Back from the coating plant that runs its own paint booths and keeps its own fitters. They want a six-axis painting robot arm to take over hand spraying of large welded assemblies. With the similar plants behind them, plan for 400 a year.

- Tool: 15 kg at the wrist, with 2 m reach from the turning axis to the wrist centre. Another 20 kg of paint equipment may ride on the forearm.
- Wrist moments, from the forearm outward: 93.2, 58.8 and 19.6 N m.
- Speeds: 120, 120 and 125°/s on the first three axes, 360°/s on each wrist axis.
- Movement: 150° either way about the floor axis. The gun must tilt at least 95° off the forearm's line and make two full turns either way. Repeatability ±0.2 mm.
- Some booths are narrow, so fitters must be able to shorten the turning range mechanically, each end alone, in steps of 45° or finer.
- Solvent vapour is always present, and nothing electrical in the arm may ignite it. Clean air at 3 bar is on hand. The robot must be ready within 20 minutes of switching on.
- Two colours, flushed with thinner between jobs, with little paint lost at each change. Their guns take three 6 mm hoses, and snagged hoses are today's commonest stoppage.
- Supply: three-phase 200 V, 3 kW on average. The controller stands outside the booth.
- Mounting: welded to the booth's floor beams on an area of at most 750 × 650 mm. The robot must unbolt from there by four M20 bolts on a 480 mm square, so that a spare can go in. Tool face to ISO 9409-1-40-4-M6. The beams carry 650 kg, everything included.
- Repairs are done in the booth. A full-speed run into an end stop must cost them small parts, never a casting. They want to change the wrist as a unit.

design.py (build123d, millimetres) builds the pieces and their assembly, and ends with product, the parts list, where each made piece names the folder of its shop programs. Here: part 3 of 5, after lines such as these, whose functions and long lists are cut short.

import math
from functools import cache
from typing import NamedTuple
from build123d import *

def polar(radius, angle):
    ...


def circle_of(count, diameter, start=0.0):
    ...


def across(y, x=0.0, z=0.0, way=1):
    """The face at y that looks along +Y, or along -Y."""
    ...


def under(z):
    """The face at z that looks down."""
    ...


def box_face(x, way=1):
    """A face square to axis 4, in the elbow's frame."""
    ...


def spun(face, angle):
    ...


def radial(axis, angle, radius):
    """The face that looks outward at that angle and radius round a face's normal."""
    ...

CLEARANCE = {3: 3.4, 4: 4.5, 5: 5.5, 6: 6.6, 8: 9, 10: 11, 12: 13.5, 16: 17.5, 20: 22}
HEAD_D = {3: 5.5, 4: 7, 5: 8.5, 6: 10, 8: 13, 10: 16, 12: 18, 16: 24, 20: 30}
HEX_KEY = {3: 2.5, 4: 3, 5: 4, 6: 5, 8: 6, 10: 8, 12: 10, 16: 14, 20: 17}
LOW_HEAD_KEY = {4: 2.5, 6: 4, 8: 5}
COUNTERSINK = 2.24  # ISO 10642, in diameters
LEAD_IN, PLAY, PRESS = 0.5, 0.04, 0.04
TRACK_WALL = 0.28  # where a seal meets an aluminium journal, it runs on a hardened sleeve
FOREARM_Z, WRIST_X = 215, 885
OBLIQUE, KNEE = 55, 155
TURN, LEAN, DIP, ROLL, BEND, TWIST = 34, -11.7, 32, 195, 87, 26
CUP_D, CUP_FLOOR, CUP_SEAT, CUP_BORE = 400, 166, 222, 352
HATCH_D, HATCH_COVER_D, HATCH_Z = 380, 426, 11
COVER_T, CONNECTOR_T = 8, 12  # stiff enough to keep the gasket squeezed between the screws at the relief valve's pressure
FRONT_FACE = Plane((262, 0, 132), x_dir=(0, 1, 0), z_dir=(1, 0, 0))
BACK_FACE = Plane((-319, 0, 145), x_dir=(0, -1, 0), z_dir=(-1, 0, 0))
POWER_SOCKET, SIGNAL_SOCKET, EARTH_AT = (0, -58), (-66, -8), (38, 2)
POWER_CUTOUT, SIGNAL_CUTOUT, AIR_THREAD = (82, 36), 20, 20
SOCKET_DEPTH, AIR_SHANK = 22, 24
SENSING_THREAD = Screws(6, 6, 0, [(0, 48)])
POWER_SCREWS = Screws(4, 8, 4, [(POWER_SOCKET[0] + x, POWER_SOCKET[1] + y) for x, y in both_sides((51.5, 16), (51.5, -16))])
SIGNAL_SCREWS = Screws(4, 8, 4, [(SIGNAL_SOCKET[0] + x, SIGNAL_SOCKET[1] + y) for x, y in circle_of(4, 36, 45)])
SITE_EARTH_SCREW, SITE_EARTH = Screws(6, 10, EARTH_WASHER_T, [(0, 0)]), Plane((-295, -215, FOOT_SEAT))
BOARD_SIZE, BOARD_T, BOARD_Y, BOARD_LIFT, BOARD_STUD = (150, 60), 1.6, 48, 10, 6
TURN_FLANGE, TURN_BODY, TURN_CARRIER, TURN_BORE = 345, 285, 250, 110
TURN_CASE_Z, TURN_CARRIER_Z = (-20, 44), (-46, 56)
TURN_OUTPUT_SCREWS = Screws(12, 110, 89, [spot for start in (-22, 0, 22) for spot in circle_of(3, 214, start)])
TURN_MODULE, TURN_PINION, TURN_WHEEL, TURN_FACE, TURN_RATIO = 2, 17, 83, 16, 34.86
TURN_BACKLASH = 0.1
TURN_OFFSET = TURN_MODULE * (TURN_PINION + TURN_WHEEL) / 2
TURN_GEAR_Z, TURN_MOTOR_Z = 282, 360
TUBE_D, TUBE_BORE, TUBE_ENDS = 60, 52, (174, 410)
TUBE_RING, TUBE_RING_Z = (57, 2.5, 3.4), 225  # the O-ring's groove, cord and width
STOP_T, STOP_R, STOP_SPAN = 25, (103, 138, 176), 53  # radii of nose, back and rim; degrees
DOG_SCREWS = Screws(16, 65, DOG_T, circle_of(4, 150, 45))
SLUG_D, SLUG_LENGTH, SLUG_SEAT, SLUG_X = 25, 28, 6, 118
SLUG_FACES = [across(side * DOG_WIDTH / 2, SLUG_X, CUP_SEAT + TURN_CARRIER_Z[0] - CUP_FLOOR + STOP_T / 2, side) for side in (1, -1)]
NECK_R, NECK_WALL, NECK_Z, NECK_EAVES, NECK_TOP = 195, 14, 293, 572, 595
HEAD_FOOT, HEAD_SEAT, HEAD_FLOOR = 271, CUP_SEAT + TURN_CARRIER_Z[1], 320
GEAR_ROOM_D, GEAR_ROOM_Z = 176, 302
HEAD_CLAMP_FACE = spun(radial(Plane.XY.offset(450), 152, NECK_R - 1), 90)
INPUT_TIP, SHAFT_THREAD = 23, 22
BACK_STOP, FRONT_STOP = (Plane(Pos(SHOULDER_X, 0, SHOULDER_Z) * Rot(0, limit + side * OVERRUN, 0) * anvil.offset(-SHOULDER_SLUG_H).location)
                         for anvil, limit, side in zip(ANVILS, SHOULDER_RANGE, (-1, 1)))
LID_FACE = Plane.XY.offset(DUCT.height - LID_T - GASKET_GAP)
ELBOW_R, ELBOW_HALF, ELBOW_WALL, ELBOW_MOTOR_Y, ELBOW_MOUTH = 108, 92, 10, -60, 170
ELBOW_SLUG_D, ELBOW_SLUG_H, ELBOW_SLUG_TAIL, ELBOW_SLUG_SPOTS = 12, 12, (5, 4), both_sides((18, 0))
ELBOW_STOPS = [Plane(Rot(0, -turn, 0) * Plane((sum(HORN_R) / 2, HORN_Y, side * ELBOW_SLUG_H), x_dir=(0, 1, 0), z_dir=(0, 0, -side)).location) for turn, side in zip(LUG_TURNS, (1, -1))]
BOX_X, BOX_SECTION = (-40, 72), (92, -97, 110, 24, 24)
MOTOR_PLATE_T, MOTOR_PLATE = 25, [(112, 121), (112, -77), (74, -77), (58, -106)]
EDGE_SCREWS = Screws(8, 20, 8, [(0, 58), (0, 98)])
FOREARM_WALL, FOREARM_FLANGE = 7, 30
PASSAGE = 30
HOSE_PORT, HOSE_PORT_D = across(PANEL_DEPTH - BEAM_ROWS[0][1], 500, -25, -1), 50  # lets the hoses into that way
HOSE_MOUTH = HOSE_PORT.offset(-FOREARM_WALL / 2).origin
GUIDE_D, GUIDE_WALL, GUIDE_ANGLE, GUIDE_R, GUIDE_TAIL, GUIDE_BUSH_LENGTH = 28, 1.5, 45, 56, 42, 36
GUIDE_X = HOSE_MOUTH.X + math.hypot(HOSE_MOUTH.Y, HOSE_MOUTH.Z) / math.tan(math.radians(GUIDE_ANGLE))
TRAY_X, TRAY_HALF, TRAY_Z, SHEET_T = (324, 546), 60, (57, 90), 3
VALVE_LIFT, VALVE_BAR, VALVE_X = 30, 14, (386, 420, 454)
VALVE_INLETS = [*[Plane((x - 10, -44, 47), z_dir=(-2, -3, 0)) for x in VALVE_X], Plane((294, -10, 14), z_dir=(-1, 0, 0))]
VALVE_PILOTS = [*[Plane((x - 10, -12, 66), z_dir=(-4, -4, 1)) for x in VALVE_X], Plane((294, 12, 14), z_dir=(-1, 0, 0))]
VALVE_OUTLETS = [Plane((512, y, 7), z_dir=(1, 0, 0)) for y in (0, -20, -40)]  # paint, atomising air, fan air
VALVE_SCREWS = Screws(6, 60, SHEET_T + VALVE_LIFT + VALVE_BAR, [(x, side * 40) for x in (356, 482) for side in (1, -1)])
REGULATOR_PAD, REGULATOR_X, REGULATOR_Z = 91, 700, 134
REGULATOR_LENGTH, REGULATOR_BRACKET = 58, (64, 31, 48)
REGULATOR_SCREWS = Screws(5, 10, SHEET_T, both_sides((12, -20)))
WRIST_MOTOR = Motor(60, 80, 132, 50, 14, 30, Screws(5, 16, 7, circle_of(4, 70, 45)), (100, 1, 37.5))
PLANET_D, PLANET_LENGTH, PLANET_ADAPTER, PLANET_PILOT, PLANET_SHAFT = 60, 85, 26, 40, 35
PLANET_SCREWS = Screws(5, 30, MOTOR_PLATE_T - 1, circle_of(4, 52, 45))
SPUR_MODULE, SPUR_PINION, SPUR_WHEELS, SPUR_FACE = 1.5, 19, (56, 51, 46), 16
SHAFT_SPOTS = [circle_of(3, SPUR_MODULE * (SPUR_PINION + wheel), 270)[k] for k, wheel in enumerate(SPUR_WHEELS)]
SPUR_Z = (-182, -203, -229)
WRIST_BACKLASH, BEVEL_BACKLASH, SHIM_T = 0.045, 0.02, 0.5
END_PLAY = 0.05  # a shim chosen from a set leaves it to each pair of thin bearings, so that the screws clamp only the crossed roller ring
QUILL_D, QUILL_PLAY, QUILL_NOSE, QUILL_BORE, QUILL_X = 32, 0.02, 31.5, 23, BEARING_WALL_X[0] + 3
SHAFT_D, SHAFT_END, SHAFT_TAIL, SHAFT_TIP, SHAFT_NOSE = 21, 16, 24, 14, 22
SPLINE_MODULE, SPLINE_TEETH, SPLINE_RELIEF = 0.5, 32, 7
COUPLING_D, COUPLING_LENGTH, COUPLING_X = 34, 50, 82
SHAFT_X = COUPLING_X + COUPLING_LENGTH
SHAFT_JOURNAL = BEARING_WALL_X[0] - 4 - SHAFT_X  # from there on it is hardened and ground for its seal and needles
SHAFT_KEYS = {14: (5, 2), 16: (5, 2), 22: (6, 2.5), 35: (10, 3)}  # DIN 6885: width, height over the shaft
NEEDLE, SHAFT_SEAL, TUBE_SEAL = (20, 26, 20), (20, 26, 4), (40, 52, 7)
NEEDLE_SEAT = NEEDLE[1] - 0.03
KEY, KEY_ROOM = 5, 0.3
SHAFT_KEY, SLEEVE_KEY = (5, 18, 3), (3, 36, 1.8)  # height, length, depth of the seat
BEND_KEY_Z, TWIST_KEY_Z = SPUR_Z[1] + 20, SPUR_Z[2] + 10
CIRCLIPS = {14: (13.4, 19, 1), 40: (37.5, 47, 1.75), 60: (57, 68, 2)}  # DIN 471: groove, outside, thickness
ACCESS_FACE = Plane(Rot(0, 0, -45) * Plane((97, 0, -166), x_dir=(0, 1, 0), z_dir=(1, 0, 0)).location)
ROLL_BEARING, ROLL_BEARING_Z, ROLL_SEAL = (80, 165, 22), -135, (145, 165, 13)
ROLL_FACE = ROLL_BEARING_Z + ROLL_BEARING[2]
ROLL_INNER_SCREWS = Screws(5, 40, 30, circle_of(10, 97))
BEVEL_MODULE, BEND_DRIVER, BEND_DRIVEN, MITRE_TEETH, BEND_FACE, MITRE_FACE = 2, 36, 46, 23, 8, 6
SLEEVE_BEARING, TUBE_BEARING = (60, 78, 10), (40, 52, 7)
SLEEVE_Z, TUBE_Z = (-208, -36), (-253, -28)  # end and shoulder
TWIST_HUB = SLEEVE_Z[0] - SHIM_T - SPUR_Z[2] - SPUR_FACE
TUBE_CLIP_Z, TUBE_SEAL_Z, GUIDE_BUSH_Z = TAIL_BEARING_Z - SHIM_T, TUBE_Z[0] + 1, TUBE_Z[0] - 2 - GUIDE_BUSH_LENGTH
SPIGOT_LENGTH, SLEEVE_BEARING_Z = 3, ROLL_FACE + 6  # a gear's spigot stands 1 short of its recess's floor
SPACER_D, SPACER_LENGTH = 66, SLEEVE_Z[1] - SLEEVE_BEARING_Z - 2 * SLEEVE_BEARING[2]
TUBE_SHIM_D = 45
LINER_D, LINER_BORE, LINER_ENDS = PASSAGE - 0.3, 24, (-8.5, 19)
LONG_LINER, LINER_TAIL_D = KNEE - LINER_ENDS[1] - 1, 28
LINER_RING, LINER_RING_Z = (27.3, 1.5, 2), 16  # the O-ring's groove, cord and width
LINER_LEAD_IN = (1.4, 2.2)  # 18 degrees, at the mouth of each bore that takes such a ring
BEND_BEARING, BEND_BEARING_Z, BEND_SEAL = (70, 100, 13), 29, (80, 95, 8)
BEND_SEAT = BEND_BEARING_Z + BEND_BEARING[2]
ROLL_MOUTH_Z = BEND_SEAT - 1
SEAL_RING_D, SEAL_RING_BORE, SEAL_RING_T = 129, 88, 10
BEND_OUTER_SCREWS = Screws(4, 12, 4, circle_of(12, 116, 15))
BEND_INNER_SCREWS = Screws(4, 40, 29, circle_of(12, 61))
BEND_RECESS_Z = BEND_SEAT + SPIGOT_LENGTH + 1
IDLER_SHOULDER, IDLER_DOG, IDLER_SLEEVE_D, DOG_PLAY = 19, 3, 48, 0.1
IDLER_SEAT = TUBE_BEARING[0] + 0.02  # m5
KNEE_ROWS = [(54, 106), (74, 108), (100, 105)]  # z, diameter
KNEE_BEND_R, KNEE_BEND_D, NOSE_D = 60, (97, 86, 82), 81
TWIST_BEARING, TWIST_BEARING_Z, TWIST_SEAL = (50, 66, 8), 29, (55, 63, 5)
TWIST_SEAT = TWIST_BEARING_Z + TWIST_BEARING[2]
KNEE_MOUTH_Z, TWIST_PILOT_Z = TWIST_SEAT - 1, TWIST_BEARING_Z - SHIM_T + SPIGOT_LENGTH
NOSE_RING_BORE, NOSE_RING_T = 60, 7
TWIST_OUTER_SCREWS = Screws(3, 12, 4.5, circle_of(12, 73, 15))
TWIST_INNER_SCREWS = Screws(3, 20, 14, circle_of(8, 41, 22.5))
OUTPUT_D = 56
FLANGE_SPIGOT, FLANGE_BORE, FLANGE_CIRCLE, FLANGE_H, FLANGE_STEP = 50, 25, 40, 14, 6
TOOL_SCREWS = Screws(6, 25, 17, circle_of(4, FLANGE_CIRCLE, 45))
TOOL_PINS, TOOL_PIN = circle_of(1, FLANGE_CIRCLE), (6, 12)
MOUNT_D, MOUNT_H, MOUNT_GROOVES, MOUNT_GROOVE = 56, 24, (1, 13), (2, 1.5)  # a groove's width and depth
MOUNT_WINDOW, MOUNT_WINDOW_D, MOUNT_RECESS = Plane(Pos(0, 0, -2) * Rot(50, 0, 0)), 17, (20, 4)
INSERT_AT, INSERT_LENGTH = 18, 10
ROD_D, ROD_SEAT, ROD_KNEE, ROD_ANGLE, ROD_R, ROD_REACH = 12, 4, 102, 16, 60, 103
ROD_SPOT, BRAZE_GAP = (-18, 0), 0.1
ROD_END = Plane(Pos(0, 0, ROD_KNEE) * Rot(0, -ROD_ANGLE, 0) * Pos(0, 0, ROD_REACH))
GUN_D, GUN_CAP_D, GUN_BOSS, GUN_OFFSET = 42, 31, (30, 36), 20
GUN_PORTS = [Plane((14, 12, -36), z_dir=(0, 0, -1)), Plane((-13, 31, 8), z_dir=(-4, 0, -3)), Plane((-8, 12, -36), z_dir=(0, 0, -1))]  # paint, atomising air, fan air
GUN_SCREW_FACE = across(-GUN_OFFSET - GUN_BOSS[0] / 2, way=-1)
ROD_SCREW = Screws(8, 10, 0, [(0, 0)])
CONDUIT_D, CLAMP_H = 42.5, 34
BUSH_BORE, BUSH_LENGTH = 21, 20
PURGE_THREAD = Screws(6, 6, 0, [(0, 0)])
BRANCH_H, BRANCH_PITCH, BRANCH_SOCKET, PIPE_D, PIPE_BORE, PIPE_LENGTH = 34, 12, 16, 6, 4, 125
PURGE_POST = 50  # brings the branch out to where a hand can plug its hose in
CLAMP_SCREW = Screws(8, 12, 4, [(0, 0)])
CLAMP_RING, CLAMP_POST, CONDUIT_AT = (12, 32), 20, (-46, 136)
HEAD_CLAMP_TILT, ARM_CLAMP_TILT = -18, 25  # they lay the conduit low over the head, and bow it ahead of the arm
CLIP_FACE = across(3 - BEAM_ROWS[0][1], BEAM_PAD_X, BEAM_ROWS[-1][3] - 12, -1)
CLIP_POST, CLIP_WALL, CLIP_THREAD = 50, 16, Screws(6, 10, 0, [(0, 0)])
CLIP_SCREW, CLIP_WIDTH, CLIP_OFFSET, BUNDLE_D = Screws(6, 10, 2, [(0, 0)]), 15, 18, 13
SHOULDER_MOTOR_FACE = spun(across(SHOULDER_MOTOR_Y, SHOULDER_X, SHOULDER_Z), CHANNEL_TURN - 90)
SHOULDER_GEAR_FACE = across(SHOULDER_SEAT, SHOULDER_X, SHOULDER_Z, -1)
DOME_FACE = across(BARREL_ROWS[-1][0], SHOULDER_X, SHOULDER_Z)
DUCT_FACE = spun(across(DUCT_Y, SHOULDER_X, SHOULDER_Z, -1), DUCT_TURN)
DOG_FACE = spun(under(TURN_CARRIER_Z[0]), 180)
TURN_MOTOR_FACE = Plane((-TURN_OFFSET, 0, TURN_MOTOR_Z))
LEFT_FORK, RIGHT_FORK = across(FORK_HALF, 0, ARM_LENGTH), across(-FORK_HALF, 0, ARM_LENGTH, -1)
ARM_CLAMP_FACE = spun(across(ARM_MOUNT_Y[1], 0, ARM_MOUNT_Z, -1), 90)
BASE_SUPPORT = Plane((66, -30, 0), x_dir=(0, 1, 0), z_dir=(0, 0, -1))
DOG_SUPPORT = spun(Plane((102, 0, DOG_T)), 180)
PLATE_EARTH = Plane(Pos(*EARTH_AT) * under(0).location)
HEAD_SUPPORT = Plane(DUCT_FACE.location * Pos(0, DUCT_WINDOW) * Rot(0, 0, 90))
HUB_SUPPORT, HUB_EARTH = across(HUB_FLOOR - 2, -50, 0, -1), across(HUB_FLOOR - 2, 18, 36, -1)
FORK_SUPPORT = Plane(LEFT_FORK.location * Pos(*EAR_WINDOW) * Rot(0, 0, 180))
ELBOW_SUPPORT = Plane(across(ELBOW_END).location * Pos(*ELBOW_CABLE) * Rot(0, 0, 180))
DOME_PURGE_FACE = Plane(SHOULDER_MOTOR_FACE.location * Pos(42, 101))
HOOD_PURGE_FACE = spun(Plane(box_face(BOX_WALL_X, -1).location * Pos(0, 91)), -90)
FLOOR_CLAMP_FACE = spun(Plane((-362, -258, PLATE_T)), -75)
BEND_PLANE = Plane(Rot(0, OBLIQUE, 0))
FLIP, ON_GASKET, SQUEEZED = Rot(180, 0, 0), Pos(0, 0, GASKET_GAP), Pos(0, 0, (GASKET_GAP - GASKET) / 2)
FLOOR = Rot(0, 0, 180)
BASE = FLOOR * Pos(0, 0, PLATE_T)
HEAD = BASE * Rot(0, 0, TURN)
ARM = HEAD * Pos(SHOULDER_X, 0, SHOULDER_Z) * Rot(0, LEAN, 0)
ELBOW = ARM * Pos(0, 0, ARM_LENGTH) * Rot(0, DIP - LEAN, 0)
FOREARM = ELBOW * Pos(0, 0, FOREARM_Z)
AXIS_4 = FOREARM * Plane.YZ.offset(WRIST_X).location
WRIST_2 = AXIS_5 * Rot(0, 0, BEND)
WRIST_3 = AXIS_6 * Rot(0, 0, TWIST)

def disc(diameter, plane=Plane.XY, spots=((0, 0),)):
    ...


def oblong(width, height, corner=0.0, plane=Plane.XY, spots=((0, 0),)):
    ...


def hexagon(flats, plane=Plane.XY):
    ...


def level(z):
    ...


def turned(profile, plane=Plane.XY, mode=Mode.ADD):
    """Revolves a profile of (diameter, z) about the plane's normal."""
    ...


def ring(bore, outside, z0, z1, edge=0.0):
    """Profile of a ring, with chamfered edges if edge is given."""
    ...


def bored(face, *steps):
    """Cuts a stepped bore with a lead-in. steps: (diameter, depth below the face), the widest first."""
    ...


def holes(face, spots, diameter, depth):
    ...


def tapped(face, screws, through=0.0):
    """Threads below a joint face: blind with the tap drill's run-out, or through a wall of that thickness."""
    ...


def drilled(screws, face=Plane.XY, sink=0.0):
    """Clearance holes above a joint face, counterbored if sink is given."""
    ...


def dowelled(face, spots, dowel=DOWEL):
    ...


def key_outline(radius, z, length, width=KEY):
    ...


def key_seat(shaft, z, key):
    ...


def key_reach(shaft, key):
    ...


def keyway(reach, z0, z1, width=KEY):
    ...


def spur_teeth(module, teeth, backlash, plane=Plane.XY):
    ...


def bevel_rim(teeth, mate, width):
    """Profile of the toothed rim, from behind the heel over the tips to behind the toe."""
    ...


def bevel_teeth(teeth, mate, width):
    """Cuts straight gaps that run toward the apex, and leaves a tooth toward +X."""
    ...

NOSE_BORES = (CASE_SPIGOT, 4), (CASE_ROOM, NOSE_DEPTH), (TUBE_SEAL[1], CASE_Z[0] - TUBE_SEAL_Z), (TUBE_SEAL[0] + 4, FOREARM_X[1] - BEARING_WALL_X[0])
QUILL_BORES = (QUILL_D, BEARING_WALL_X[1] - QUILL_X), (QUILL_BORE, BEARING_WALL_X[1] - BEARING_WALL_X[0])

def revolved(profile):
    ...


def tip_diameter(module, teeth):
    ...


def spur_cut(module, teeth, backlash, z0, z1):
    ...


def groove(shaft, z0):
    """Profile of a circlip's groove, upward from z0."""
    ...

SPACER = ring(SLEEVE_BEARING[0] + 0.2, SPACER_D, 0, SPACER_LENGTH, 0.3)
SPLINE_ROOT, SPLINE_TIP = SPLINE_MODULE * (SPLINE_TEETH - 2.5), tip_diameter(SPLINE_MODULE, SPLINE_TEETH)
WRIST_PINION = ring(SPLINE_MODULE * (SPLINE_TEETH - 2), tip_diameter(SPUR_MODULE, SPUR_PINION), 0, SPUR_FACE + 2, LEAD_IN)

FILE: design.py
def cable_tube_profile():
    """Pressed into the head up to its collar. The harness turns with it, held by a bush in each mouth, and its O-ring keeps the reducer's grease out of the base."""
    (bottom, top), (groove_d, _, width) = TUBE_ENDS, TUBE_RING
    slim, collar, seat, neck, low, high = TUBE_D - 0.1, TUBE_D + 3, TUBE_D + 2 * PRESS, TUBE_D - 3, TUBE_RING_Z - width / 2, TUBE_RING_Z + width / 2
    return [(TUBE_BORE, bottom + 1), (TUBE_BORE + 2, bottom), (slim - 2, bottom), (slim, bottom + 1), (slim, low), (groove_d, low), (groove_d, high), (slim, high),
            (slim, GEAR_ROOM_Z - 3), (collar, GEAR_ROOM_Z - 3), (collar, GEAR_ROOM_Z), (seat, GEAR_ROOM_Z), (seat, HEAD_FLOOR - 1), (neck, HEAD_FLOOR + 3), (neck, top),
            (TUBE_BORE + 2, top), (TUBE_BORE, top - 1)]


def make_cable_tube():
    return revolved(cable_tube_profile())


def make_purge_pipe():
    return revolved(ring(PIPE_BORE, PIPE_D, 0, PIPE_LENGTH))


def make_sleeve_spacer():
    return revolved(SPACER)


def idler_sleeve_profile():
    """Its ends touch only the bearings' inner rings."""
    bore, d, length = IDLER_SEAT - PRESS, IDLER_SLEEVE_D, KNEE - 2 * IDLER_SHOULDER - 2 * TUBE_BEARING[2]
    return [(bore, 0.3), (bore + 0.6, 0), (d - 4, 0), (d, 2), (d, length - 2), (d - 4, length), (bore + 0.6, length), (bore, length - 0.3)]


def make_idler_sleeve():
    """It grips 48 of each stub at 23 MPa, and so holds 280 N m of bending and 330 of torque; their peaks are 24 and 40."""
    return revolved(idler_sleeve_profile())


def shaft_length(k):
    """Between the shoulders, for the drive of axis 4 + k."""
    return WRIST_X + SPUR_Z[k] - 1 - SHAFT_X


def shaft_profile(k):
    end, track, tip, length = SHAFT_END - 0.01, NEEDLE[0], SHAFT_TIP - PLAY, shaft_length(k)
    start, stop = length + SPLINE_RELIEF, length + SPUR_FACE + 2
    return [(0, -SHAFT_TAIL), (end - 1, -SHAFT_TAIL), (end, LEAD_IN - SHAFT_TAIL), (end, 0), (SHAFT_D - 1, 0), (SHAFT_D, LEAD_IN),
            (SHAFT_D, SHAFT_JOURNAL), (track, SHAFT_JOURNAL), (track, length - LEAD_IN), (track - 1, length),
            (SPLINE_ROOT - 0.05, length), (SPLINE_ROOT - 0.05, start), (SPLINE_TIP, start), (SPLINE_TIP, stop - 1), (tip, stop - 1), *groove(SHAFT_TIP, stop),
            (tip, length + SHAFT_NOSE - LEAD_IN), (tip - 1, length + SHAFT_NOSE), (0, length + SHAFT_NOSE)]


def spline_ends(k):
    return [z for d, z in shaft_profile(k) if d == SPLINE_TIP]


def drive_shaft(k):
    with BuildPart() as shaft:
        turned(shaft_profile(k))
        key_seat(SHAFT_END, -SHAFT_TAIL / 2, SHAFT_KEY)
        spur_cut(SPLINE_MODULE, SPLINE_TEETH, 0, *spline_ends(k))
    return shaft.part


def make_roll_shaft():
    return drive_shaft(0)


def make_bend_shaft():
    return drive_shaft(1)


def make_twist_shaft():
    return drive_shaft(2)


def quill_length(k):
    return SHAFT_X + shaft_length(k) - 1 - QUILL_X


def quill_profile(k):
    """Seat and bores are ground on one axis. The seal and a needle bearing go in at the back, and the other bearing stands right behind the pinion."""
    d, seat, length = QUILL_D - QUILL_PLAY, QUILL_BORES[0][1], quill_length(k)
    back, front = SHAFT_SEAL[2] + NEEDLE[2], length - NEEDLE[2] - LEAD_IN
    return [(NEEDLE_SEAT + 1, 0), (d - 2, 0), (d, 1), (d, seat), (QUILL_NOSE, seat + 1), (QUILL_NOSE, length - LEAD_IN), (QUILL_NOSE - 1, length), (NEEDLE_SEAT + 1, length),
            (NEEDLE_SEAT, length - LEAD_IN), (NEEDLE_SEAT, front), (QUILL_BORE, front), (QUILL_BORE, back), (NEEDLE_SEAT, back), (NEEDLE_SEAT, LEAD_IN)]


def make_roll_quill():
    return revolved(quill_profile(0))


def make_bend_quill():
    return revolved(quill_profile(1))


def make_twist_quill():
    return revolved(quill_profile(2))


def make_wrist_pinion():
    """A push fit on the flanks of its shaft's spline."""
    with BuildPart() as pinion:
        turned(WRIST_PINION)
        spur_cut(SPUR_MODULE, SPUR_PINION, WRIST_BACKLASH, 0, SPUR_FACE + 2)
        extrude(spur_teeth(SPLINE_MODULE, SPLINE_TEETH, 0), SPUR_FACE + 2, mode=Mode.SUBTRACT)
    return pinion.part


def roll_gear_profile():
    """It seats only on its flange. Its spigot centres the bearing and the housing, and its nose closes the seat of the bend sleeve's bearings."""
    tip, neck, flange, spigot, bore = tip_diameter(SPUR_MODULE, SPUR_WHEELS[0]), 76, 108, ROLL_BEARING[0] - PLAY, SPACER_D + 2
    nose = SLEEVE_BEARING[1] - 0.5
    back, seat, step, end = (z - SPUR_Z[0] for z in (ROLL_FACE - ROLL_INNER_SCREWS.grip, ROLL_BEARING_Z, ROLL_FACE + SPIGOT_LENGTH, SLEEVE_BEARING_Z - SHIM_T - END_PLAY))
    return [(bore, 0), (tip, 0), (tip, SPUR_FACE), (neck, SPUR_FACE), (neck, back), (flange, back), (flange, seat), (spigot, seat),
            (spigot, step - LEAD_IN), (spigot - 1, step), (nose, step), (nose, end), (bore + 4, end), (bore, end - 2)]


def make_roll_gear():
    with BuildPart() as gear:
        turned(roll_gear_profile())
        spur_cut(SPUR_MODULE, SPUR_WHEELS[0], WRIST_BACKLASH, 0, SPUR_FACE)
        drilled(ROLL_INNER_SCREWS, under(ROLL_FACE - SPUR_Z[0]))
    return gear.part


def hub_gear_profile(teeth, bore, hub, length, back=0):
    """back: how far the hub stands out behind the teeth."""
    tip = tip_diameter(SPUR_MODULE, teeth)
    rear = [(bore, 0.3 - back), (bore + 0.6, -back), (hub, -back), (hub, 0)] if back else [(bore, 0)]
    return [*rear, (tip - 1, 0), (tip, LEAD_IN), (tip, SPUR_FACE), (hub, SPUR_FACE), (hub, length), (bore + 0.6, length), (bore, length - 0.3)]


BEND_GEAR = (SPUR_WHEELS[1], SLEEVE_BEARING[0], SPACER_D, SLEEVE_BEARING_Z - SPACER_LENGTH - SHIM_T - SPUR_Z[1])
TWIST_GEAR = (SPUR_WHEELS[2], TUBE_BEARING[0], 50, SPUR_FACE + TWIST_HUB)


def hub_gear(gear, key, back=0):
    teeth, bore, _, length = gear
    with BuildPart() as wheel:
        turned(hub_gear_profile(*gear, back))
        spur_cut(SPUR_MODULE, teeth, WRIST_BACKLASH, 0, SPUR_FACE)
        keyway(key_reach(bore, key), -back, length)
    return wheel.part


def make_bend_gear():
    return hub_gear(BEND_GEAR, SLEEVE_KEY)


def make_twist_gear():
    return hub_gear(TWIST_GEAR, SHAFT_KEY, TWIST_HUB)


def make_sleeve_shim():
    """One lies behind the bevel and one at the spur wheel. What is added to the first is taken from the second."""
    return revolved(ring(SLEEVE_BEARING[0] + 0.2, SPACER_D, 0, SHIM_T))


def make_tube_shim():
    return revolved(ring(TUBE_BEARING[0] + 0.2, TUBE_SHIM_D, 0, SHIM_T))


def end_shim(bearing):
    """It touches only the outer ring."""
    bore, outside, _ = bearing
    return revolved(ring((bore + 2 * outside) / 3, outside - 0.2, 0, SHIM_T))


def make_sleeve_end_shim():
    return end_shim(SLEEVE_BEARING)


def make_idler_end_shim():
    return end_shim(TUBE_BEARING)


def make_bevel_shim():
    return revolved(ring(TWIST_BEARING[0] + 0.2, OUTPUT_D, 0, SHIM_T))


def sleeve_outside(d, end, clip_z, shoulder, lead=2):
    """A hollow shaft with a circlip at its end, and one ground seat for its spur gear and the bearings."""
    return [(d - PLAY - 2, end), (d - PLAY, end + 1.2), *groove(d, clip_z - CIRCLIPS[d][2] - 0.1), (d - PLAY, clip_z + lead), (d, clip_z + lead + 1), (d, shoulder)]


def bend_sleeve_profile():
    end, shoulder, (_, seat, width) = SLEEVE_Z[0], SLEEVE_Z[1] + SHIM_T, TUBE_BEARING
    rim = bevel_rim(BEND_DRIVER, BEND_DRIVEN, BEND_FACE)
    return [(seat, end), *sleeve_outside(SLEEVE_BEARING[0], end, SPUR_Z[1], shoulder), (rim[0][0], shoulder), *rim, (seat, rim[-1][1]),
            (seat, TUBE_Z[1] - width), (seat - 4, TUBE_Z[1] - width), (seat - 4, end + width), (seat, end + width)]


def make_bend_sleeve():
    with BuildPart() as sleeve:
        turned(bend_sleeve_profile())
        key_seat(SLEEVE_BEARING[0], BEND_KEY_Z, SLEEVE_KEY)
        bevel_teeth(BEND_DRIVER, BEND_DRIVEN, BEND_FACE)
    return sleeve.part


def mitre_head(shoulder):
    rim = bevel_rim(MITRE_TEETH, MITRE_TEETH, MITRE_FACE)
    wider, long = LINER_LEAD_IN
    return [(rim[0][0], shoulder), *rim, (PASSAGE + wider, rim[-1][1]), (PASSAGE, rim[-1][1] - long)]


def twist_tube_profile():
    end, shoulder = TUBE_Z[0], TUBE_Z[1] + SHIM_T
    return [(PASSAGE, end), *sleeve_outside(TUBE_BEARING[0], end, TUBE_CLIP_Z, shoulder, 1), *mitre_head(shoulder)]


def make_twist_tube():
    with BuildPart() as tube:
        turned(twist_tube_profile())
        key_seat(TUBE_BEARING[0], TWIST_KEY_Z, SHAFT_KEY)
        bevel_teeth(MITRE_TEETH, MITRE_TEETH, MITRE_FACE)
    return tube.part


def idler_profile():
    d, end = IDLER_SEAT, -KNEE / 2 - IDLER_DOG
    return [(PASSAGE, end), (d - 1, end), (d, end + LEAD_IN), (d, -IDLER_SHOULDER), *mitre_head(-IDLER_SHOULDER)]


def make_idler_bevel():
    """Two of these are pressed into one sleeve. Their half-round dogs clock them, and back up the press fit."""
    with BuildPart() as idler:
        turned(idler_profile())
        d = TUBE_BEARING[0]
        extrude(oblong(d + 2, d, 0, level(-KNEE / 2 - IDLER_DOG), [(0, DOG_PLAY - d / 2)]), 2 * IDLER_DOG + KEY_ROOM, mode=Mode.SUBTRACT)
        bevel_teeth(MITRE_TEETH, MITRE_TEETH, MITRE_FACE)
    return idler.part


def bend_bevel_profile():
    """It seats only on its back, and holds the idler's rear bearing in its bore."""
    rim, spigot, seat = bevel_rim(BEND_DRIVEN, BEND_DRIVER, BEND_FACE), BEND_BEARING[0] - PLAY, TUBE_BEARING[1]
    bore, end, shoulder = seat - 2.5, -BEND_SEAT - SPIGOT_LENGTH, SHIM_T + END_PLAY - IDLER_SHOULDER
    return [(seat + 0.6, end), (spigot - 1, end), (spigot, end + LEAD_IN), (spigot, -BEND_BEARING_Z), (82, -BEND_BEARING_Z),
            (rim[0][0], rim[0][1] - 8), *rim, (bore, rim[-1][1]), (bore, shoulder), (seat, shoulder), (seat, end + 0.3)]


def make_bend_bevel():
    with BuildPart() as bevel:
        turned(bend_bevel_profile())
        drilled(BEND_INNER_SCREWS, level(-BEND_RECESS_Z), 8)
        bevel_teeth(BEND_DRIVEN, BEND_DRIVER, BEND_FACE)
    return bevel.part


def twist_bevel_profile():
    pilot, back = TWIST_BEARING[0] - PLAY, SHIM_T - TWIST_BEARING_Z
    return [(PASSAGE, -TWIST_PILOT_Z), (pilot - 1, -TWIST_PILOT_Z), (pilot, LEAD_IN - TWIST_PILOT_Z), (pilot, back), (OUTPUT_D, back), (OUTPUT_D, back + 10), *mitre_head(back + 10)]


def make_twist_bevel():
    with BuildPart() as bevel:
        turned(twist_bevel_profile())
        tapped(under(-TWIST_PILOT_Z), TWIST_INNER_SCREWS)
        bevel_teeth(MITRE_TEETH, MITRE_TEETH, MITRE_FACE)
    return bevel.part


LINER_LEGS, LINER_MITRE = [under(0), BEND_PLANE], Plane(Rot(0, 180 - OBLIQUE / 2, 0))


def liner_profile(tip):
    (bottom, _, width), (start, land) = LINER_RING, LINER_ENDS
    low, high = LINER_RING_Z - width / 2, LINER_RING_Z + width / 2
    tail = [(LINER_TAIL_D, z) for z in sorted({land, tip})]
    return [(LINER_BORE, start), (LINER_D, start), (LINER_D, low), (bottom, low), (bottom, high), (LINER_D, high), (LINER_D, land - 1), *tail,
            (LINER_BORE + 2, tip), (LINER_BORE, tip - 2)]


def liner_half(tip):
    with BuildPart() as half:
        turned(liner_profile(tip))
        split(bisect_by=LINER_MITRE, keep=Keep.BOTTOM)
    return half.part


def make_liner_half():
    """Two are soldered into an elbow. It stands in the bores of two mitre gears, which turn on its O-rings, and keeps their grease and teeth out of the way through the wrist."""
    return liner_half(LINER_ENDS[1])


def make_long_liner_half():
    """Its tail lines the idler, so that the hoses touch nothing that turns on them."""
    return liner_half(LONG_LINER)


GUIDE_LENGTH, GUIDE_SETBACK = WRIST_X - LINER_ENDS[1] - 1 - GUIDE_X, GUIDE_R * math.tan(math.radians(GUIDE_ANGLE / 2))
GUIDE_BUSH = ring(GUIDE_D + 0.1, NOSE_BORES[-1][0] - PLAY, 0, GUIDE_BUSH_LENGTH, LEAD_IN)


def make_hose_guide():
    """Stands still in the forearm, and leads hoses from the port past the three shafts and through the twist tube to the first liner."""
    with BuildPart() as guide:
        with BuildLine(Plane.XZ):
            FilletPolyline((0, GUIDE_LENGTH), (0, 0), polar(GUIDE_SETBACK + GUIDE_TAIL, GUIDE_ANGLE - 90), radius=GUIDE_R)
        with BuildSketch(level(GUIDE_LENGTH)):
            Circle(GUIDE_D / 2)
            Circle(GUIDE_D / 2 - GUIDE_WALL, mode=Mode.SUBTRACT)
        sweep()
    return guide.part


def make_guide_bush():
    return revolved(GUIDE_BUSH)


def clamp_ring_profile(bearing, seal, bore, top, *outside):
    """Clamps a bearing's outer ring, is centred on it by a skirt that stays 0.2 off the housing, and carries the seal."""
    floor = top - seal[2]
    return [(bore, 0), (bearing[1], 0), (bearing[1], -0.8), (outside[0][0], -0.8), *outside, (seal[1] + 1, top), (seal[1], top - LEAD_IN), (seal[1], floor), (bore, floor)]


SEAL_RING = clamp_ring_profile(BEND_BEARING, BEND_SEAL, SEAL_RING_BORE, SEAL_RING_T, (SEAL_RING_D, 1), (SEAL_RING_D - 3, 7), (KNEE_ROWS[0][1], SEAL_RING_T))
NOSE_RING = clamp_ring_profile(TWIST_BEARING, TWIST_SEAL, NOSE_RING_BORE, NOSE_RING_T, (NOSE_D, NOSE_RING_T - LEAD_IN), (NOSE_D - 1, NOSE_RING_T))


def make_seal_ring():
    with BuildPart() as seal_ring:
        turned(SEAL_RING)
        drilled(BEND_OUTER_SCREWS, level(ROLL_MOUTH_Z - BEND_SEAT), SEAL_RING_T)
    return seal_ring.part


def make_nose_ring():
    with BuildPart() as nose_ring:
        turned(NOSE_RING)
        drilled(TWIST_OUTER_SCREWS, level(KNEE_MOUTH_Z - TWIST_SEAT), NOSE_RING_T)
    return nose_ring.part


def flange_profile():
    """Its pilot stands 1 short of the bevel's, so that the screws clamp the bearing's inner ring."""
    pilot, journal, end, step = TWIST_BEARING[0] - PLAY, TWIST_SEAL[0], TWIST_PILOT_Z + 1 - TWIST_SEAT, FLANGE_H - FLANGE_STEP
    return [(FLANGE_BORE, end), (pilot - 1, end), (pilot, end + LEAD_IN), (pilot, 0), (journal - 1, 0), (journal, 1), (journal, step),
            (FLANGE_SPIGOT, step), (FLANGE_SPIGOT, FLANGE_H - LEAD_IN), (FLANGE_SPIGOT - 1, FLANGE_H), (FLANGE_BORE + 1, FLANGE_H), (FLANGE_BORE, FLANGE_H - LEAD_IN)]


def make_tool_flange():
    face = level(FLANGE_H)
    with BuildPart() as flange:
        turned(flange_profile())
        drilled(TWIST_INNER_SCREWS, level(TWIST_PILOT_Z - TWIST_SEAT), FLANGE_H)
        tapped(face, TOOL_SCREWS)
        dowelled(face, TOOL_PINS, TOOL_PIN)
    return flange.part


def gun_mount_profile():
    recess, skirt, (wide, deep), (bore, roof) = FLANGE_SPIGOT + PLAY, 1 - FLANGE_STEP, MOUNT_GROOVE, MOUNT_RECESS
    grooves = [point for z in MOUNT_GROOVES for point in ((MOUNT_D, z), (MOUNT_D - 2 * deep, z), (MOUNT_D - 2 * deep, z + wide), (MOUNT_D, z + wide))]
    return [(0, roof), (bore, roof), (bore, 0), (recess, 0), (recess, skirt + LEAD_IN), (recess + 1, skirt), (MOUNT_D - 1, skirt), (MOUNT_D, skirt + LEAD_IN),
            *grooves, (MOUNT_D, MOUNT_H - LEAD_IN), (MOUNT_D - 1, MOUNT_H), (0, MOUNT_H)]


def make_gun_mount():
    with BuildPart() as mount:
        turned(gun_mount_profile())
        drilled(TOOL_SCREWS, sink=MOUNT_H)
        d, depth = TOOL_PIN[0] + 0.2, TOOL_PIN[1] / 2 + 1
        turned([(0, 0), (d, 0), (d, depth), (0, depth + 0.3 * d)], Plane((*TOOL_PINS[0], 0)), Mode.SUBTRACT)
        holes(level(MOUNT_H), [ROD_SPOT], ROD_D + 2 * BRAZE_GAP, MOUNT_H - ROD_SEAT)
        extrude(disc(MOUNT_WINDOW_D, MOUNT_WINDOW), MOUNT_D, mode=Mode.SUBTRACT)
    return mount.part


def make_gun_rod():
    with BuildPart() as rod:
        with BuildLine(Plane.XZ):
            FilletPolyline((0, 0), (0, ROD_KNEE), (ROD_END.origin.X, ROD_END.origin.Z), radius=ROD_R)
        with BuildSketch():
            Circle(ROD_D / 2)
        sweep()
        chamfer(rod.faces().filter_by(GeomType.PLANE).edges(), LEAD_IN)
    return rod.part


# Bought parts


@cache
def cap_screw(d, length):
    with BuildPart() as screw:
        turned([(0, -length), (d - 1, -length), (d, LEAD_IN - length), (d, 0), (HEAD_D[d], 0), (HEAD_D[d], 0.9 * d), (HEAD_D[d] - 0.2 * d, d), (0, d)])
        extrude(hexagon(HEX_KEY[d], level(d)), -0.55 * d, mode=Mode.SUBTRACT)
    return screw.part


@cache
def countersunk_screw(d, length):
    head, rim = COUNTERSINK * d, 0.05 * d
    with BuildPart() as screw:
        turned([(0, -length), (d - 1, -length), (d, LEAD_IN - length), (d, (d - head) / 2), (head - 2 * rim, -rim), (head - 2 * rim, 0), (0, 0)])
        extrude(hexagon(LOW_HEAD_KEY[d]), -0.4 * d, mode=Mode.SUBTRACT)
    return screw.part


@cache
def round_head(d, length, head, height, key=0):
    """A button head screw, or without a key a drive rivet."""
    with BuildPart() as screw:
        with BuildSketch(Plane.XZ):
            with BuildLine():
                Polyline((head / 4, height), (0, height), (0, -length), (0.4 * d, -length), (d / 2, LEAD_IN - length), (d / 2, 0), (head / 2, 0))
                RadiusArc((head / 4, height), (head / 2, 0), head / 2)
            make_face()
        revolve(axis=Axis.Z)
        if key:
            extrude(hexagon(key, level(height)), -0.6 * height, mode=Mode.SUBTRACT)
    return screw.part


@cache
def set_screw(d, length):
    with BuildPart() as screw:
        turned([(0, -length), (d - 1, -length), (d, LEAD_IN - length), (d, 0), (0, 0)])
        extrude(hexagon(d / 2), -d / 2, mode=Mode.SUBTRACT)
    return screw.part


@cache
def pin(d, length):
    return revolved([(0, 0), (d - 1, 0), (d, 1), (d, length - 1), (d - 1, length), (0, length)])


@cache
def pipe_plug(d, length, key):
    with BuildPart() as plug:
        extrude(disc(d), -length)
        extrude(hexagon(key), -length / 2, mode=Mode.SUBTRACT)
    return plug.part

@cache
def o_ring(bottom, cord):
    with BuildPart() as seal:
        Torus((bottom + cord) / 2, cord / 2)
    return seal.part


def seal_track(seal, width):
    return bush(seal[0] - PRESS, seal[0] + 2 * TRACK_WALL, width)


def grommet():
    d, wall = HOSE_PORT_D + 0.6, FOREARM_WALL
    return revolved([(d - 4, 2), (d + 3, 2), (d + 5, 0), (d, 0), (d, -wall), (d - 3, -wall), (d - 6, 2 - wall), (d - 6, 0)])


def hose_clip():
    band = CLIP_SCREW.grip
    eye = Plane((0, CLIP_OFFSET, BUNDLE_D / 2 + band), x_dir=(0, 1, 0), z_dir=(1, 0, 0))
    with BuildPart() as clip:
        extrude(oblong(CLIP_WIDTH, CLIP_OFFSET + 12, spots=[(0, CLIP_OFFSET / 2 - 2)]), band)
        extrude(disc(BUNDLE_D + 2 * band - 0.4, eye), CLIP_WIDTH / 2, both=True)
        holes(eye.offset(CLIP_WIDTH / 2), [(0, 0)], BUNDLE_D, CLIP_WIDTH)
        drilled(CLIP_SCREW)
    return clip.part


def clamp_coupling():
    """Slit along its length; two screws draw it shut on each shaft."""
    spots = [(11.5, COUPLING_LENGTH * k / 8) for k in (1, 3, 5, 7)]
    with BuildPart() as coupling:
        turned(ring(SHAFT_END, COUPLING_D, 0, COUPLING_LENGTH, LEAD_IN))
        keyway(key_reach(SHAFT_END, SHAFT_KEY), 0, COUPLING_LENGTH)
        extrude(oblong(COUPLING_D, 1.6, spots=[(-COUPLING_D / 2, 0)]), COUPLING_LENGTH, mode=Mode.SUBTRACT)
        extrude(disc(9, across(7), spots), COUPLING_D / 2, mode=Mode.SUBTRACT)
        extrude(disc(8.5, across(7), spots), 5)
        extrude(disc(5, across(0), spots), 2, both=True)
    return coupling.part


@cache
def harness_bush():
    """Grips the harness in its middle; the purge air passes through the six open holes."""
    with BuildPart() as insert:
        turned(ring(BUSH_BORE, TUBE_BORE + 0.6, 0, BUSH_LENGTH))
        holes(level(BUSH_LENGTH), circle_of(6, 37), 8, BUSH_LENGTH)
    return insert.part


@cache
def bush(bore, outside, length):
    return revolved(ring(bore, outside, 0, length))


@cache
def parallel_key(size):
    height, length, _ = size
    with BuildPart() as key:
        extrude(key_outline(0, 0, length), height)
    return key.part


@cache
def circlip(shaft):
    bottom, outside, thick = CIRCLIPS[shaft]
    with BuildPart() as clip:
        turned(ring(bottom, outside, 0, thick))
        extrude(oblong(outside, 2, spots=[(-outside / 2, 0)]), thick, mode=Mode.SUBTRACT)
    return clip.part


@cache
def hex_post(d, flats, length, stud):
    with BuildPart() as post:
        extrude(hexagon(flats), length)
        extrude(disc(d), -stud)
        holes(level(length), [(0, 0)], d, min(length - 2, 2 * d))
    return post.part


@cache
def lip_seal(shaft, outside, width):
    """A rubber-covered case, oversize for its bore, with a greased lip; open toward the grease or the air that it holds."""
    lip, outside = (outside - shaft) / 3, outside + 0.3
    return revolved([(d, share * width) for d, share in ((shaft, 0.35), (shaft + lip / 2, 0.2), (shaft + lip, 0.2), (shaft + lip, 0.7), (outside - lip, 0.7), (outside - lip, 0),
                                                         (outside, 0), (outside, 1), (shaft + 1, 1), (shaft + 1, 0.7), (shaft, 0.45))])


def bearing_ring(size, outer, screws=None, sunk=False):
    """The inner ring carries the row of balls or rollers, as a rib."""
    bore, outside, width = size
    split, rib = (bore + outside) / 2 + (0.1 if outer else -0.1), min(0.3 * width, (outside - bore) / 8)
    edge, corner = (outside, outside - 0.6) if outer else (bore, bore + 0.6)
    with BuildPart() as race:
        turned([(edge, 0.3), (corner, 0), (split, 0), (split, width / 2 - rib), (split + 2 * rib, width / 2), (split, width / 2 + rib), (split, width), (corner, width), (edge, width - 0.3)])
        if screws:
            drilled(screws if sunk else screws._replace(grip=width), sink=width * sunk)
    return race.part


def motor_flange(motor, z):
    with BuildSketch(level(z)) as flange:
        Rectangle(motor.square, motor.square)
        Circle(motor.corners / 2, mode=Mode.INTERSECT)
    return flange.sketch


def motor_socket(motor, side):
    """The mouth of the power socket (side 1) or of the encoder socket (-1)."""
    behind, way, radius = motor.socket
    return Plane((side * 9.5 - 2 * abs(side), radius, -behind), x_dir=(1, 0, 0), z_dir=(0, 0, way))


def stator(motor):
    flange, tail, core = motor.screws.grip, 0.82 * motor.length, 0.55 * motor.square
    with BuildPart() as case:
        extrude(motor_flange(motor, 0), -tail)
        relief = HEAD_D[motor.screws.d] + 2
        corners = [(x + math.copysign(relief / 2, x), y + math.copysign(relief / 2, y)) for x, y in motor.screws.spots]
        extrude(oblong(2 * relief, 2 * relief, relief / 2, level(-flange), corners), -tail, mode=Mode.SUBTRACT)
        turned([(0, 3), (motor.pilot - 1, 3), (motor.pilot - PLAY, 2.5), (motor.pilot - PLAY, -1), (0.7 * motor.square, -1), (0.7 * motor.square, -motor.length), (0, -motor.length)])
        extrude(oblong(38, 16.5, 0, motor_socket(motor, 0)), -16)
        for side, pitch, columns in ((1, 5.7 if motor.length > 150 else 4.2, (-1, 0, 1)), (-1, 3, (-1.5, -0.5, 0.5, 1.5))):
            poles = [(x * pitch, y * pitch) for x in columns for y in (0.5, -0.5)]
            extrude(oblong(pitch - 0.5, pitch - 0.5, 0, motor_socket(motor, side), poles), -2 * pitch, mode=Mode.SUBTRACT)
        turned([(0, 3), (motor.shaft + 0.1, 3), (motor.shaft + 0.1, -19.9), (core + 1, -19.9), (core + 1, 19.9 - tail), (0, 19.9 - tail)], mode=Mode.SUBTRACT)
        drilled(motor.screws, under(0))
    return case.part


def shaft_key(shaft, tip):
    width, proud = SHAFT_KEYS[shaft]
    extrude(key_outline(shaft / 2 + proud, tip - 14 - shaft / 2 if shaft > SHAFT_END else tip - 12, shaft + 2, width), -2 * proud)


def rotor(motor):
    tail, core = 0.82 * motor.length, 0.55 * motor.square
    with BuildPart() as shaft:
        turned([(0, motor.shaft_length), (motor.shaft - 1, motor.shaft_length), (motor.shaft, motor.shaft_length - LEAD_IN), (motor.shaft, -20), (core, -20), (core, 20 - tail), (0, 20 - tail)])
        shaft_key(motor.shaft, motor.shaft_length)
        if motor.shaft > SHAFT_END:
            holes(level(motor.shaft_length), [(0, 0)], 8, SHAFT_THREAD)
    return shaft.part


def keyed_bore(shaft, z0, z1):
    width, proud = SHAFT_KEYS[shaft]
    holes(level(z1), [(0, 0)], shaft, z1 - z0)
    keyway(shaft / 2 + proud + KEY_ROOM, z0, z1, width)


def cycloid_joint(carrier, z0, z1, play):
    return [(carrier + play, z0), (carrier + play, z0 + 10 - play), (carrier + 8 + play, z0 + 10 - play), (carrier + 8 + play, z1 - 10 + play), (carrier + play, z1 - 10 + play), (carrier + play, z1)]


def cycloid_case(flange, body, carrier, z0, z1, screws):
    with BuildPart() as case:
        turned([*cycloid_joint(carrier, z0, z1, 0.1), (body, z1), (body, screws.grip), (flange, screws.grip), (flange, 0), (body - PLAY, 0), (body - PLAY, z0 + 1), (body - 2, z0)])
        drilled(screws)
    return case.part


def arm_reducer_case(gear):
    return cycloid_case(gear.flange, gear.body, gear.carrier, -gear.back, gear.front, gear.case_screws)


def arm_reducer_carrier(gear):
    with BuildPart() as carrier:
        turned([*cycloid_joint(gear.carrier - PLAY, 1 - gear.back, gear.front, 0), (gear.carrier - PLAY, gear.output - 1), (gear.carrier - 2, gear.output),
                (gear.sleeve + 2, gear.output), (gear.sleeve + 2, 1 - gear.back)])
        tapped(level(gear.output), gear.output_screws)
    return carrier.part


def input_gear(gear, motor):
    start = INPUT_TIP - motor.shaft_length + 8
    with BuildPart() as pinion:
        turned([(CLEARANCE[8], start), (gear.sleeve, start), (gear.sleeve, INPUT_TIP + 7), (24, INPUT_TIP + 10), (24, gear.output - 14), (CLEARANCE[8], gear.output - 14)])
        keyed_bore(motor.shaft, start, INPUT_TIP)
    return pinion.part


def turn_carrier():
    (low, high), d = TURN_CARRIER_Z, TURN_CARRIER - PLAY
    with BuildPart() as carrier:
        turned([(d, low), *cycloid_joint(d, *TURN_CASE_Z, 0), (d, high - 1), (d - 2, high), (TURN_BORE, high), (TURN_BORE, high - 30), (TUBE_D + 1, high - 30), (TUBE_D + 1, low)])
        drilled(TURN_OUTPUT_SCREWS, under(high), 20)
        tapped(DOG_FACE, DOG_SCREWS)
    return carrier.part


def centre_gear():
    with BuildPart() as gear:
        extrude(spur_teeth(TURN_MODULE, TURN_WHEEL, TURN_BACKLASH), TURN_FACE)
        extrude(disc(TURN_BORE - 0.1), HEAD_SEAT - 29.9 - TURN_GEAR_Z)
        holes(level(TURN_FACE), [(0, 0)], TUBE_D + 4, 60)
    return gear.part


def planetary_case():
    back = -PLANET_LENGTH
    with BuildPart() as case:
        turned([(0, 3), (PLANET_PILOT - 1, 3), (PLANET_PILOT - PLAY, 2.5), (PLANET_PILOT - PLAY, 0), (PLANET_D, 0), (PLANET_D - 0.2, back + 1), (0, back + 1)])
        extrude(motor_flange(WRIST_MOTOR, back), PLANET_ADAPTER)
        turned([(0, 3), (SHAFT_END + 0.1, 3), (SHAFT_END + 0.1, -15.9), (40.2, -15.9), (40.2, -45.1), (24.1, -45.1), (24.1, back + 4), (WRIST_MOTOR.pilot, back + 4),
                (WRIST_MOTOR.pilot, back), (0, back)], mode=Mode.SUBTRACT)
        tapped(Plane.XY, PLANET_SCREWS)
        tapped(under(back), WRIST_MOTOR.screws)
    return case.part


def planetary_output():
    with BuildPart() as carrier:
        turned([(0, PLANET_SHAFT), (SHAFT_END - 1, PLANET_SHAFT), (SHAFT_END, PLANET_SHAFT - LEAD_IN), (SHAFT_END, -16), (40, -16), (40, -45), (0, -45)])
        shaft_key(SHAFT_END, PLANET_SHAFT)
    return carrier.part


def planetary_input():
    with BuildPart() as hub:
        extrude(disc(24, level(-45.2)), 45.2 + 6 - PLANET_LENGTH)
        keyed_bore(WRIST_MOTOR.shaft, -PLANET_LENGTH, WRIST_MOTOR.shaft_length - PLANET_LENGTH)
    return hub.part


def power_socket():
    """Rectangular bulkhead housing of size 16B with a 40-pole insert."""
    width, height = POWER_CUTOUT
    with BuildPart() as socket:
        extrude(oblong(114, 43, 4, spots=[POWER_SOCKET]), POWER_SCREWS.grip)
        extrude(oblong(width + 10, height + 6, 4, spots=[POWER_SOCKET]), 28)
        extrude(oblong(width - 2, height - 2, 3, spots=[POWER_SOCKET]), -SOCKET_DEPTH)
        extrude(oblong(width, height - 2, 3, level(28), [POWER_SOCKET]), -16, mode=Mode.SUBTRACT)
        drilled(POWER_SCREWS)
    return socket.part


def signal_socket():
    with BuildPart() as socket:
        extrude(oblong(35, 35, 4, spots=[SIGNAL_SOCKET]), SIGNAL_SCREWS.grip)
        turned([(0, -SOCKET_DEPTH), (SIGNAL_CUTOUT, -SOCKET_DEPTH), (SIGNAL_CUTOUT, 0), (23, 0), (23, 22), (19, 22), (19, 8), (0, 8)], Plane((*SIGNAL_SOCKET, 0)))
        drilled(SIGNAL_SCREWS)
    return socket.part


def bulkhead_body():
    extrude(hexagon(27), 8)
    turned([(0, -AIR_SHANK), (AIR_THREAD, -AIR_SHANK), (AIR_THREAD, 1), (24, 1), (24, 26), (0, 26)])


def air_fitting(bore):
    with BuildPart() as fitting:
        bulkhead_body()
        bored(level(26), (16, 20), (10, 24 + AIR_SHANK), (bore, 26 + AIR_SHANK))
    return fitting.part


def sensing_fitting():
    d, shank = SENSING_THREAD[:2]
    with BuildPart() as fitting:
        extrude(hexagon(12), 6)
        turned([(0, -shank), (d, -shank), (d, 1), (11, 1), (11, 18), (0, 18)])
        bored(level(18), (PIPE_D, 14), (3, 18 + shank))
    return fitting.part


def relief_valve():
    with BuildPart() as valve:
        bulkhead_body()
        holes(under(-AIR_SHANK), [(0, 0)], 10, AIR_SHANK)
        holes(level(26), circle_of(6, 14), 4, 12)
    return valve.part


def air_nut():
    with BuildPart() as nut:
        extrude(hexagon(24), 5)
        holes(level(5), [(0, 0)], AIR_THREAD, 5)
    return nut.part


def conduit_clamp():
    start, end = CLAMP_RING
    ring_face = Plane((start, 0, CLAMP_H), x_dir=(0, 1, 0), z_dir=(1, 0, 0))
    with BuildPart() as clamp:
        extrude(oblong(end + 11, 20, 4, spots=[((end - 9) / 2, 0)]), CLAMP_SCREW.grip)
        extrude(oblong(end - start, 16, spots=[((start + end) / 2, 0)]), CLAMP_H - CONDUIT_D / 2)
        extrude(disc(CONDUIT_D + 8, ring_face), end - start)
        holes(ring_face.offset(end - start), [(0, 0)], CONDUIT_D, end - start)
        drilled(CLAMP_SCREW)
    return clamp.part


def nipple(face):
    """A hose fitting whose mouth lies on that face."""
    extrude(disc(10, face), -20)
    extrude(hexagon(14, face.offset(-3)), -9)


def purge_branch():
    """Joins a hose to the purge pipe that stands beside it."""
    sockets = [(0, 0), (BRANCH_PITCH, 0)]
    with BuildPart() as branch:
        extrude(oblong(2 * BRANCH_PITCH - 1, BRANCH_PITCH - 1, 5, level(8), [(BRANCH_PITCH / 2, 0)]), BRANCH_H - 8)
        extrude(hexagon(10), 8)
        extrude(disc(PURGE_THREAD.d), -PURGE_THREAD.length)
        holes(level(BRANCH_H), sockets[:1], PIPE_D - PRESS, BRANCH_SOCKET)
        holes(level(BRANCH_H), sockets, PIPE_BORE, BRANCH_H - 10)
        extrude(oblong(BRANCH_PITCH + 5, 5, 2, level(10), [(BRANCH_PITCH / 2, 0)]), 5, mode=Mode.SUBTRACT)
    return branch.part


def supply_coupling():
    with BuildPart() as coupling:
        turned([(0, -24), (CONDUIT_D, -24), (CONDUIT_D, 10), (46, 10), (46, 56), (43, 56), (43, 20), (0, 20)])
        holes(level(20), circle_of(4, 16), 6, 44)
        holes(level(20), circle_of(4, 24, 45), 2.5, 44)
    return coupling.part


def valve_block():
    """Two colour valves on a manifold, behind them the thinner valve that flushes it through the gun, then the air valve. Each has its own pilot port."""
    (back, _), (front, _) = VALVE_SCREWS.spots[0], VALVE_SCREWS.spots[-1]
    with BuildPart() as block:
        extrude(oblong(front - back + 24, 98, 3, spots=[((back + front) / 2, 0)]), VALVE_BAR)
        extrude(oblong(30, 60, 3, level(VALVE_BAR), [(x, 0) for x in VALVE_X]), 40)
        extrude(disc(18, Plane.XZ, [(x, 36) for x in VALVE_X]), 33, both=True)
        extrude(oblong(40, 52, 4, level(-10), [(back - 24, 0)]), 38)
        extrude(disc(8, level(VALVE_BAR), [(x, -2) for x in VALVE_X]), 49)
        for port in (*VALVE_INLETS, *VALVE_PILOTS, *VALVE_OUTLETS):
            nipple(port)
        holes(level(VALVE_BAR), VALVE_SCREWS.spots, CLEARANCE[6], VALVE_BAR)
    return block.part


def paint_regulator():
    rims = [point for z in (-14, -28, -42) for point in ((66, z + 1), (62, z + 1), (62, z - 1), (66, z - 1))]
    with BuildPart() as regulator:
        turned([(0, 0), (62, 0), (66, -2), *rims, (66, -54), (56, -REGULATOR_LENGTH), (0, -REGULATOR_LENGTH)])
        nipple(level(18))
        nipple(under(-REGULATOR_LENGTH - 18))
        extrude(disc(9, spots=circle_of(8, 50)[:5]), 6)
        gauge_plug = radial(level(-47), -13, 37)
        extrude(disc(13, gauge_plug), -8)
        extrude(hexagon(5, gauge_plug), -4, mode=Mode.SUBTRACT)
        tapped(Plane.XY, REGULATOR_SCREWS)
    return regulator.part


def gun_body():
    """Automatic air spray gun. It sprays along +X, and its mounting bore lies along Z."""
    (boss, length), air = GUN_BOSS, GUN_PORTS[1].offset(-18).origin
    with BuildPart() as gun:
        with BuildSketch() as half:
            Polygon((-60, 0), (30, 0), (30, GUN_CAP_D / 2 - 1), (14, GUN_D / 2), (-24, GUN_D / 2), (-29, 12), (-34, 12), (-34, GUN_CAP_D / 2), (-60, GUN_CAP_D / 2), align=None)
            fillet(half.vertices().filter_by_position(Axis.Y, GUN_CAP_D / 2, GUN_D), 3)
        revolve(axis=Axis.X)
        turned(ring(ROD_D, boss, -length / 2, length / 2, 2), Plane((0, -GUN_OFFSET, 0)))
        for port in GUN_PORTS:
            nipple(port)
        for port in GUN_PORTS[::2]:
            extrude(disc(12, port.offset(-16)), -20)
        extrude(disc(12, across(air.Y + 7, air.X, air.Z)), -air.Y - 7)
        holes(level(GUN_D / 2), [(0, -GUN_OFFSET)], ROD_D, GUN_D)
        holes(GUN_SCREW_FACE, [(0, 0)], ROD_SCREW.d, boss / 2)
    return gun.part


def air_cap():
    with BuildPart() as cap:
        turned([(0, 30), (GUN_CAP_D, 30), (GUN_CAP_D + 3, 32), (GUN_CAP_D + 3, 44), (26, 47), (24, 52), (0, 54)], Plane.YZ)
        for side in (1, -1):
            loft([oblong(10 - k, 7 - k, 1.5, Plane.YZ.offset(x), [(0, side * (9 + k / 2))]) for x, k in ((46, 0), (60, 3))])
    return cap.part


# Where the units sit

CONNECTORS = BASE * BACK_FACE.location * ON_GASKET
OUTSIDE = CONNECTORS * Pos(0, 0, CONNECTOR_T)
EARTHS = [CONNECTORS * PLATE_EARTH.location, ARM * HUB_EARTH.location, BASE * SITE_EARTH.location]
BOARD = CONNECTORS * Pos(0, BOARD_Y, -BOARD_LIFT) * Rot(0, 180, 0)
FRONT, HATCH = BASE * FRONT_FACE.location, BASE * under(HATCH_Z).location
TURN_STOPS, DOG = [BASE * under(CUP_FLOOR).location, BASE * Pos(0, 0, CUP_FLOOR - STOP_T)], HEAD * Pos(0, 0, CUP_SEAT) * DOG_FACE.location
TURN_DRIVE = HEAD * TURN_MOTOR_FACE.location * FLIP
TURN_PINION_AT = HEAD * Pos(-TURN_OFFSET, 0, TURN_GEAR_Z - 1)
CAP, DOME, DUCT_AT = HEAD * Pos(0, 0, NECK_TOP), HEAD * DOME_FACE.location, HEAD * DUCT_FACE.location
SHOULDER_DRIVE, SHOULDER_REDUCER = HEAD * SHOULDER_MOTOR_FACE.location * Rot(0, 180, 0), HEAD * SHOULDER_GEAR_FACE.location
EARS = [ARM * LEFT_FORK.location, ARM * RIGHT_FORK.location]
DUCT_LID = DUCT_AT * LID_FACE.location
ELBOW_DRIVE, ELBOW_REDUCER = ELBOW * across(ELBOW_MOTOR_Y, way=-1).location * Rot(0, 0, 90), ELBOW * across(-ELBOW_HALF, way=-1).location
HOOD, BULKHEAD = ELBOW * box_face(BOX_X[0], -1).location, ELBOW * box_face(BOX_X[1]).location
PLANETS = [BULKHEAD * Pos(*spot) * Rot(0, 0, -90 * (k == 0)) for k, spot in enumerate(SHAFT_SPOTS)]
WRIST_DRIVES = [place * Pos(0, 0, -PLANET_LENGTH) for place in PLANETS]
GUIDE = FOREARM * spun(Plane.YZ.offset(GUIDE_X), math.degrees(math.atan2(HOSE_MOUTH.Z, HOSE_MOUTH.Y))).location
ACCESS = AXIS_4 * ACCESS_FACE.location
TOOL = WRIST_3 * Pos(0, 0, TWIST_SEAT + FLANGE_H)
ROD, INSERT = TOOL * Pos(*ROD_SPOT, ROD_SEAT), TOOL * MOUNT_WINDOW.offset(INSERT_AT).location
GUN = ROD * ROD_END.location * Pos(0, GUN_OFFSET, -GUN_BOSS[1] / 2)
ROD_GRIP = GUN * across(-GUN_OFFSET, way=-1).location
TRAY = FOREARM * Pos(0, 0, TRAY_Z[1] - SHEET_T)
VALVES = TRAY * Pos(0, 0, SHEET_T + VALVE_LIFT)
REGULATOR = FOREARM * Pos(0, 0, REGULATOR_Z) * Plane.YZ.offset(REGULATOR_X).location
CONDUIT_BRACKET = FOREARM * across(-MOTOR_PLATE[0][0], BOX_X[1] + MOTOR_PLATE_T / 2, way=-1).location
CLAMPS = [FLOOR * FLOOR_CLAMP_FACE.location, HEAD * spun(HEAD_CLAMP_FACE.offset(CLAMP_POST), HEAD_CLAMP_TILT).location,
          ARM * spun(ARM_CLAMP_FACE, ARM_CLAMP_TILT).location, CONDUIT_BRACKET * Pos(*CONDUIT_AT, EDGE_SCREWS.grip)]
CLIP = FOREARM * spun(CLIP_FACE.offset(CLIP_POST), 180).location
SUPPLY = CLAMPS[0] * Pos(sum(CLAMP_RING) / 2, 0, CLAMP_H) * Rot(0, 90, 0)
PURGE_FEET = [HEAD * DOME_PURGE_FACE.location, ELBOW * HOOD_PURGE_FACE.location]
PURGES = [foot * Pos(0, 0, PURGE_POST) for foot in PURGE_FEET]
SHOULDER_SLUGS = [HEAD * face.location for face in (BACK_STOP, FRONT_STOP)]
ELBOW_SLUGS = [ELBOW * face.location * Pos(*spot) for face in ELBOW_STOPS for spot in ELBOW_SLUG_SPOTS]
SLUGS = [DOG * face.offset(-SLUG_SEAT).location for face in SLUG_FACES]
SUPPORT_FEET = [CONNECTORS * BASE_SUPPORT.location, HEAD * HEAD_SUPPORT.location, ARM * HUB_SUPPORT.location, ARM * FORK_SUPPORT.location, ELBOW * ELBOW_SUPPORT.location,
                DOG * DOG_SUPPORT.location]
SUPPORTS = [foot * Pos(0, 0, SHEET_T) * FLIP if through else foot for foot, through in zip(SUPPORT_FEET, (False, True, False, True, True, False))]
BUSHES = [HEAD * Pos(0, 0, z) for z in (TUBE_ENDS[1] - BUSH_LENGTH, TUBE_ENDS[0])]

# The wrist's gears, each turned to mesh with the next
SPUR_RATIOS, BEND_RATIO = [wheel / SPUR_PINION for wheel in SPUR_WHEELS], BEND_DRIVEN / BEND_DRIVER
IDLER = WRIST_2 * Rot(0, 0, TWIST + 180 / MITRE_TEETH)
IDLER_ENDS = [IDLER * FLIP, IDLER * Pos(0, 0, KNEE)]
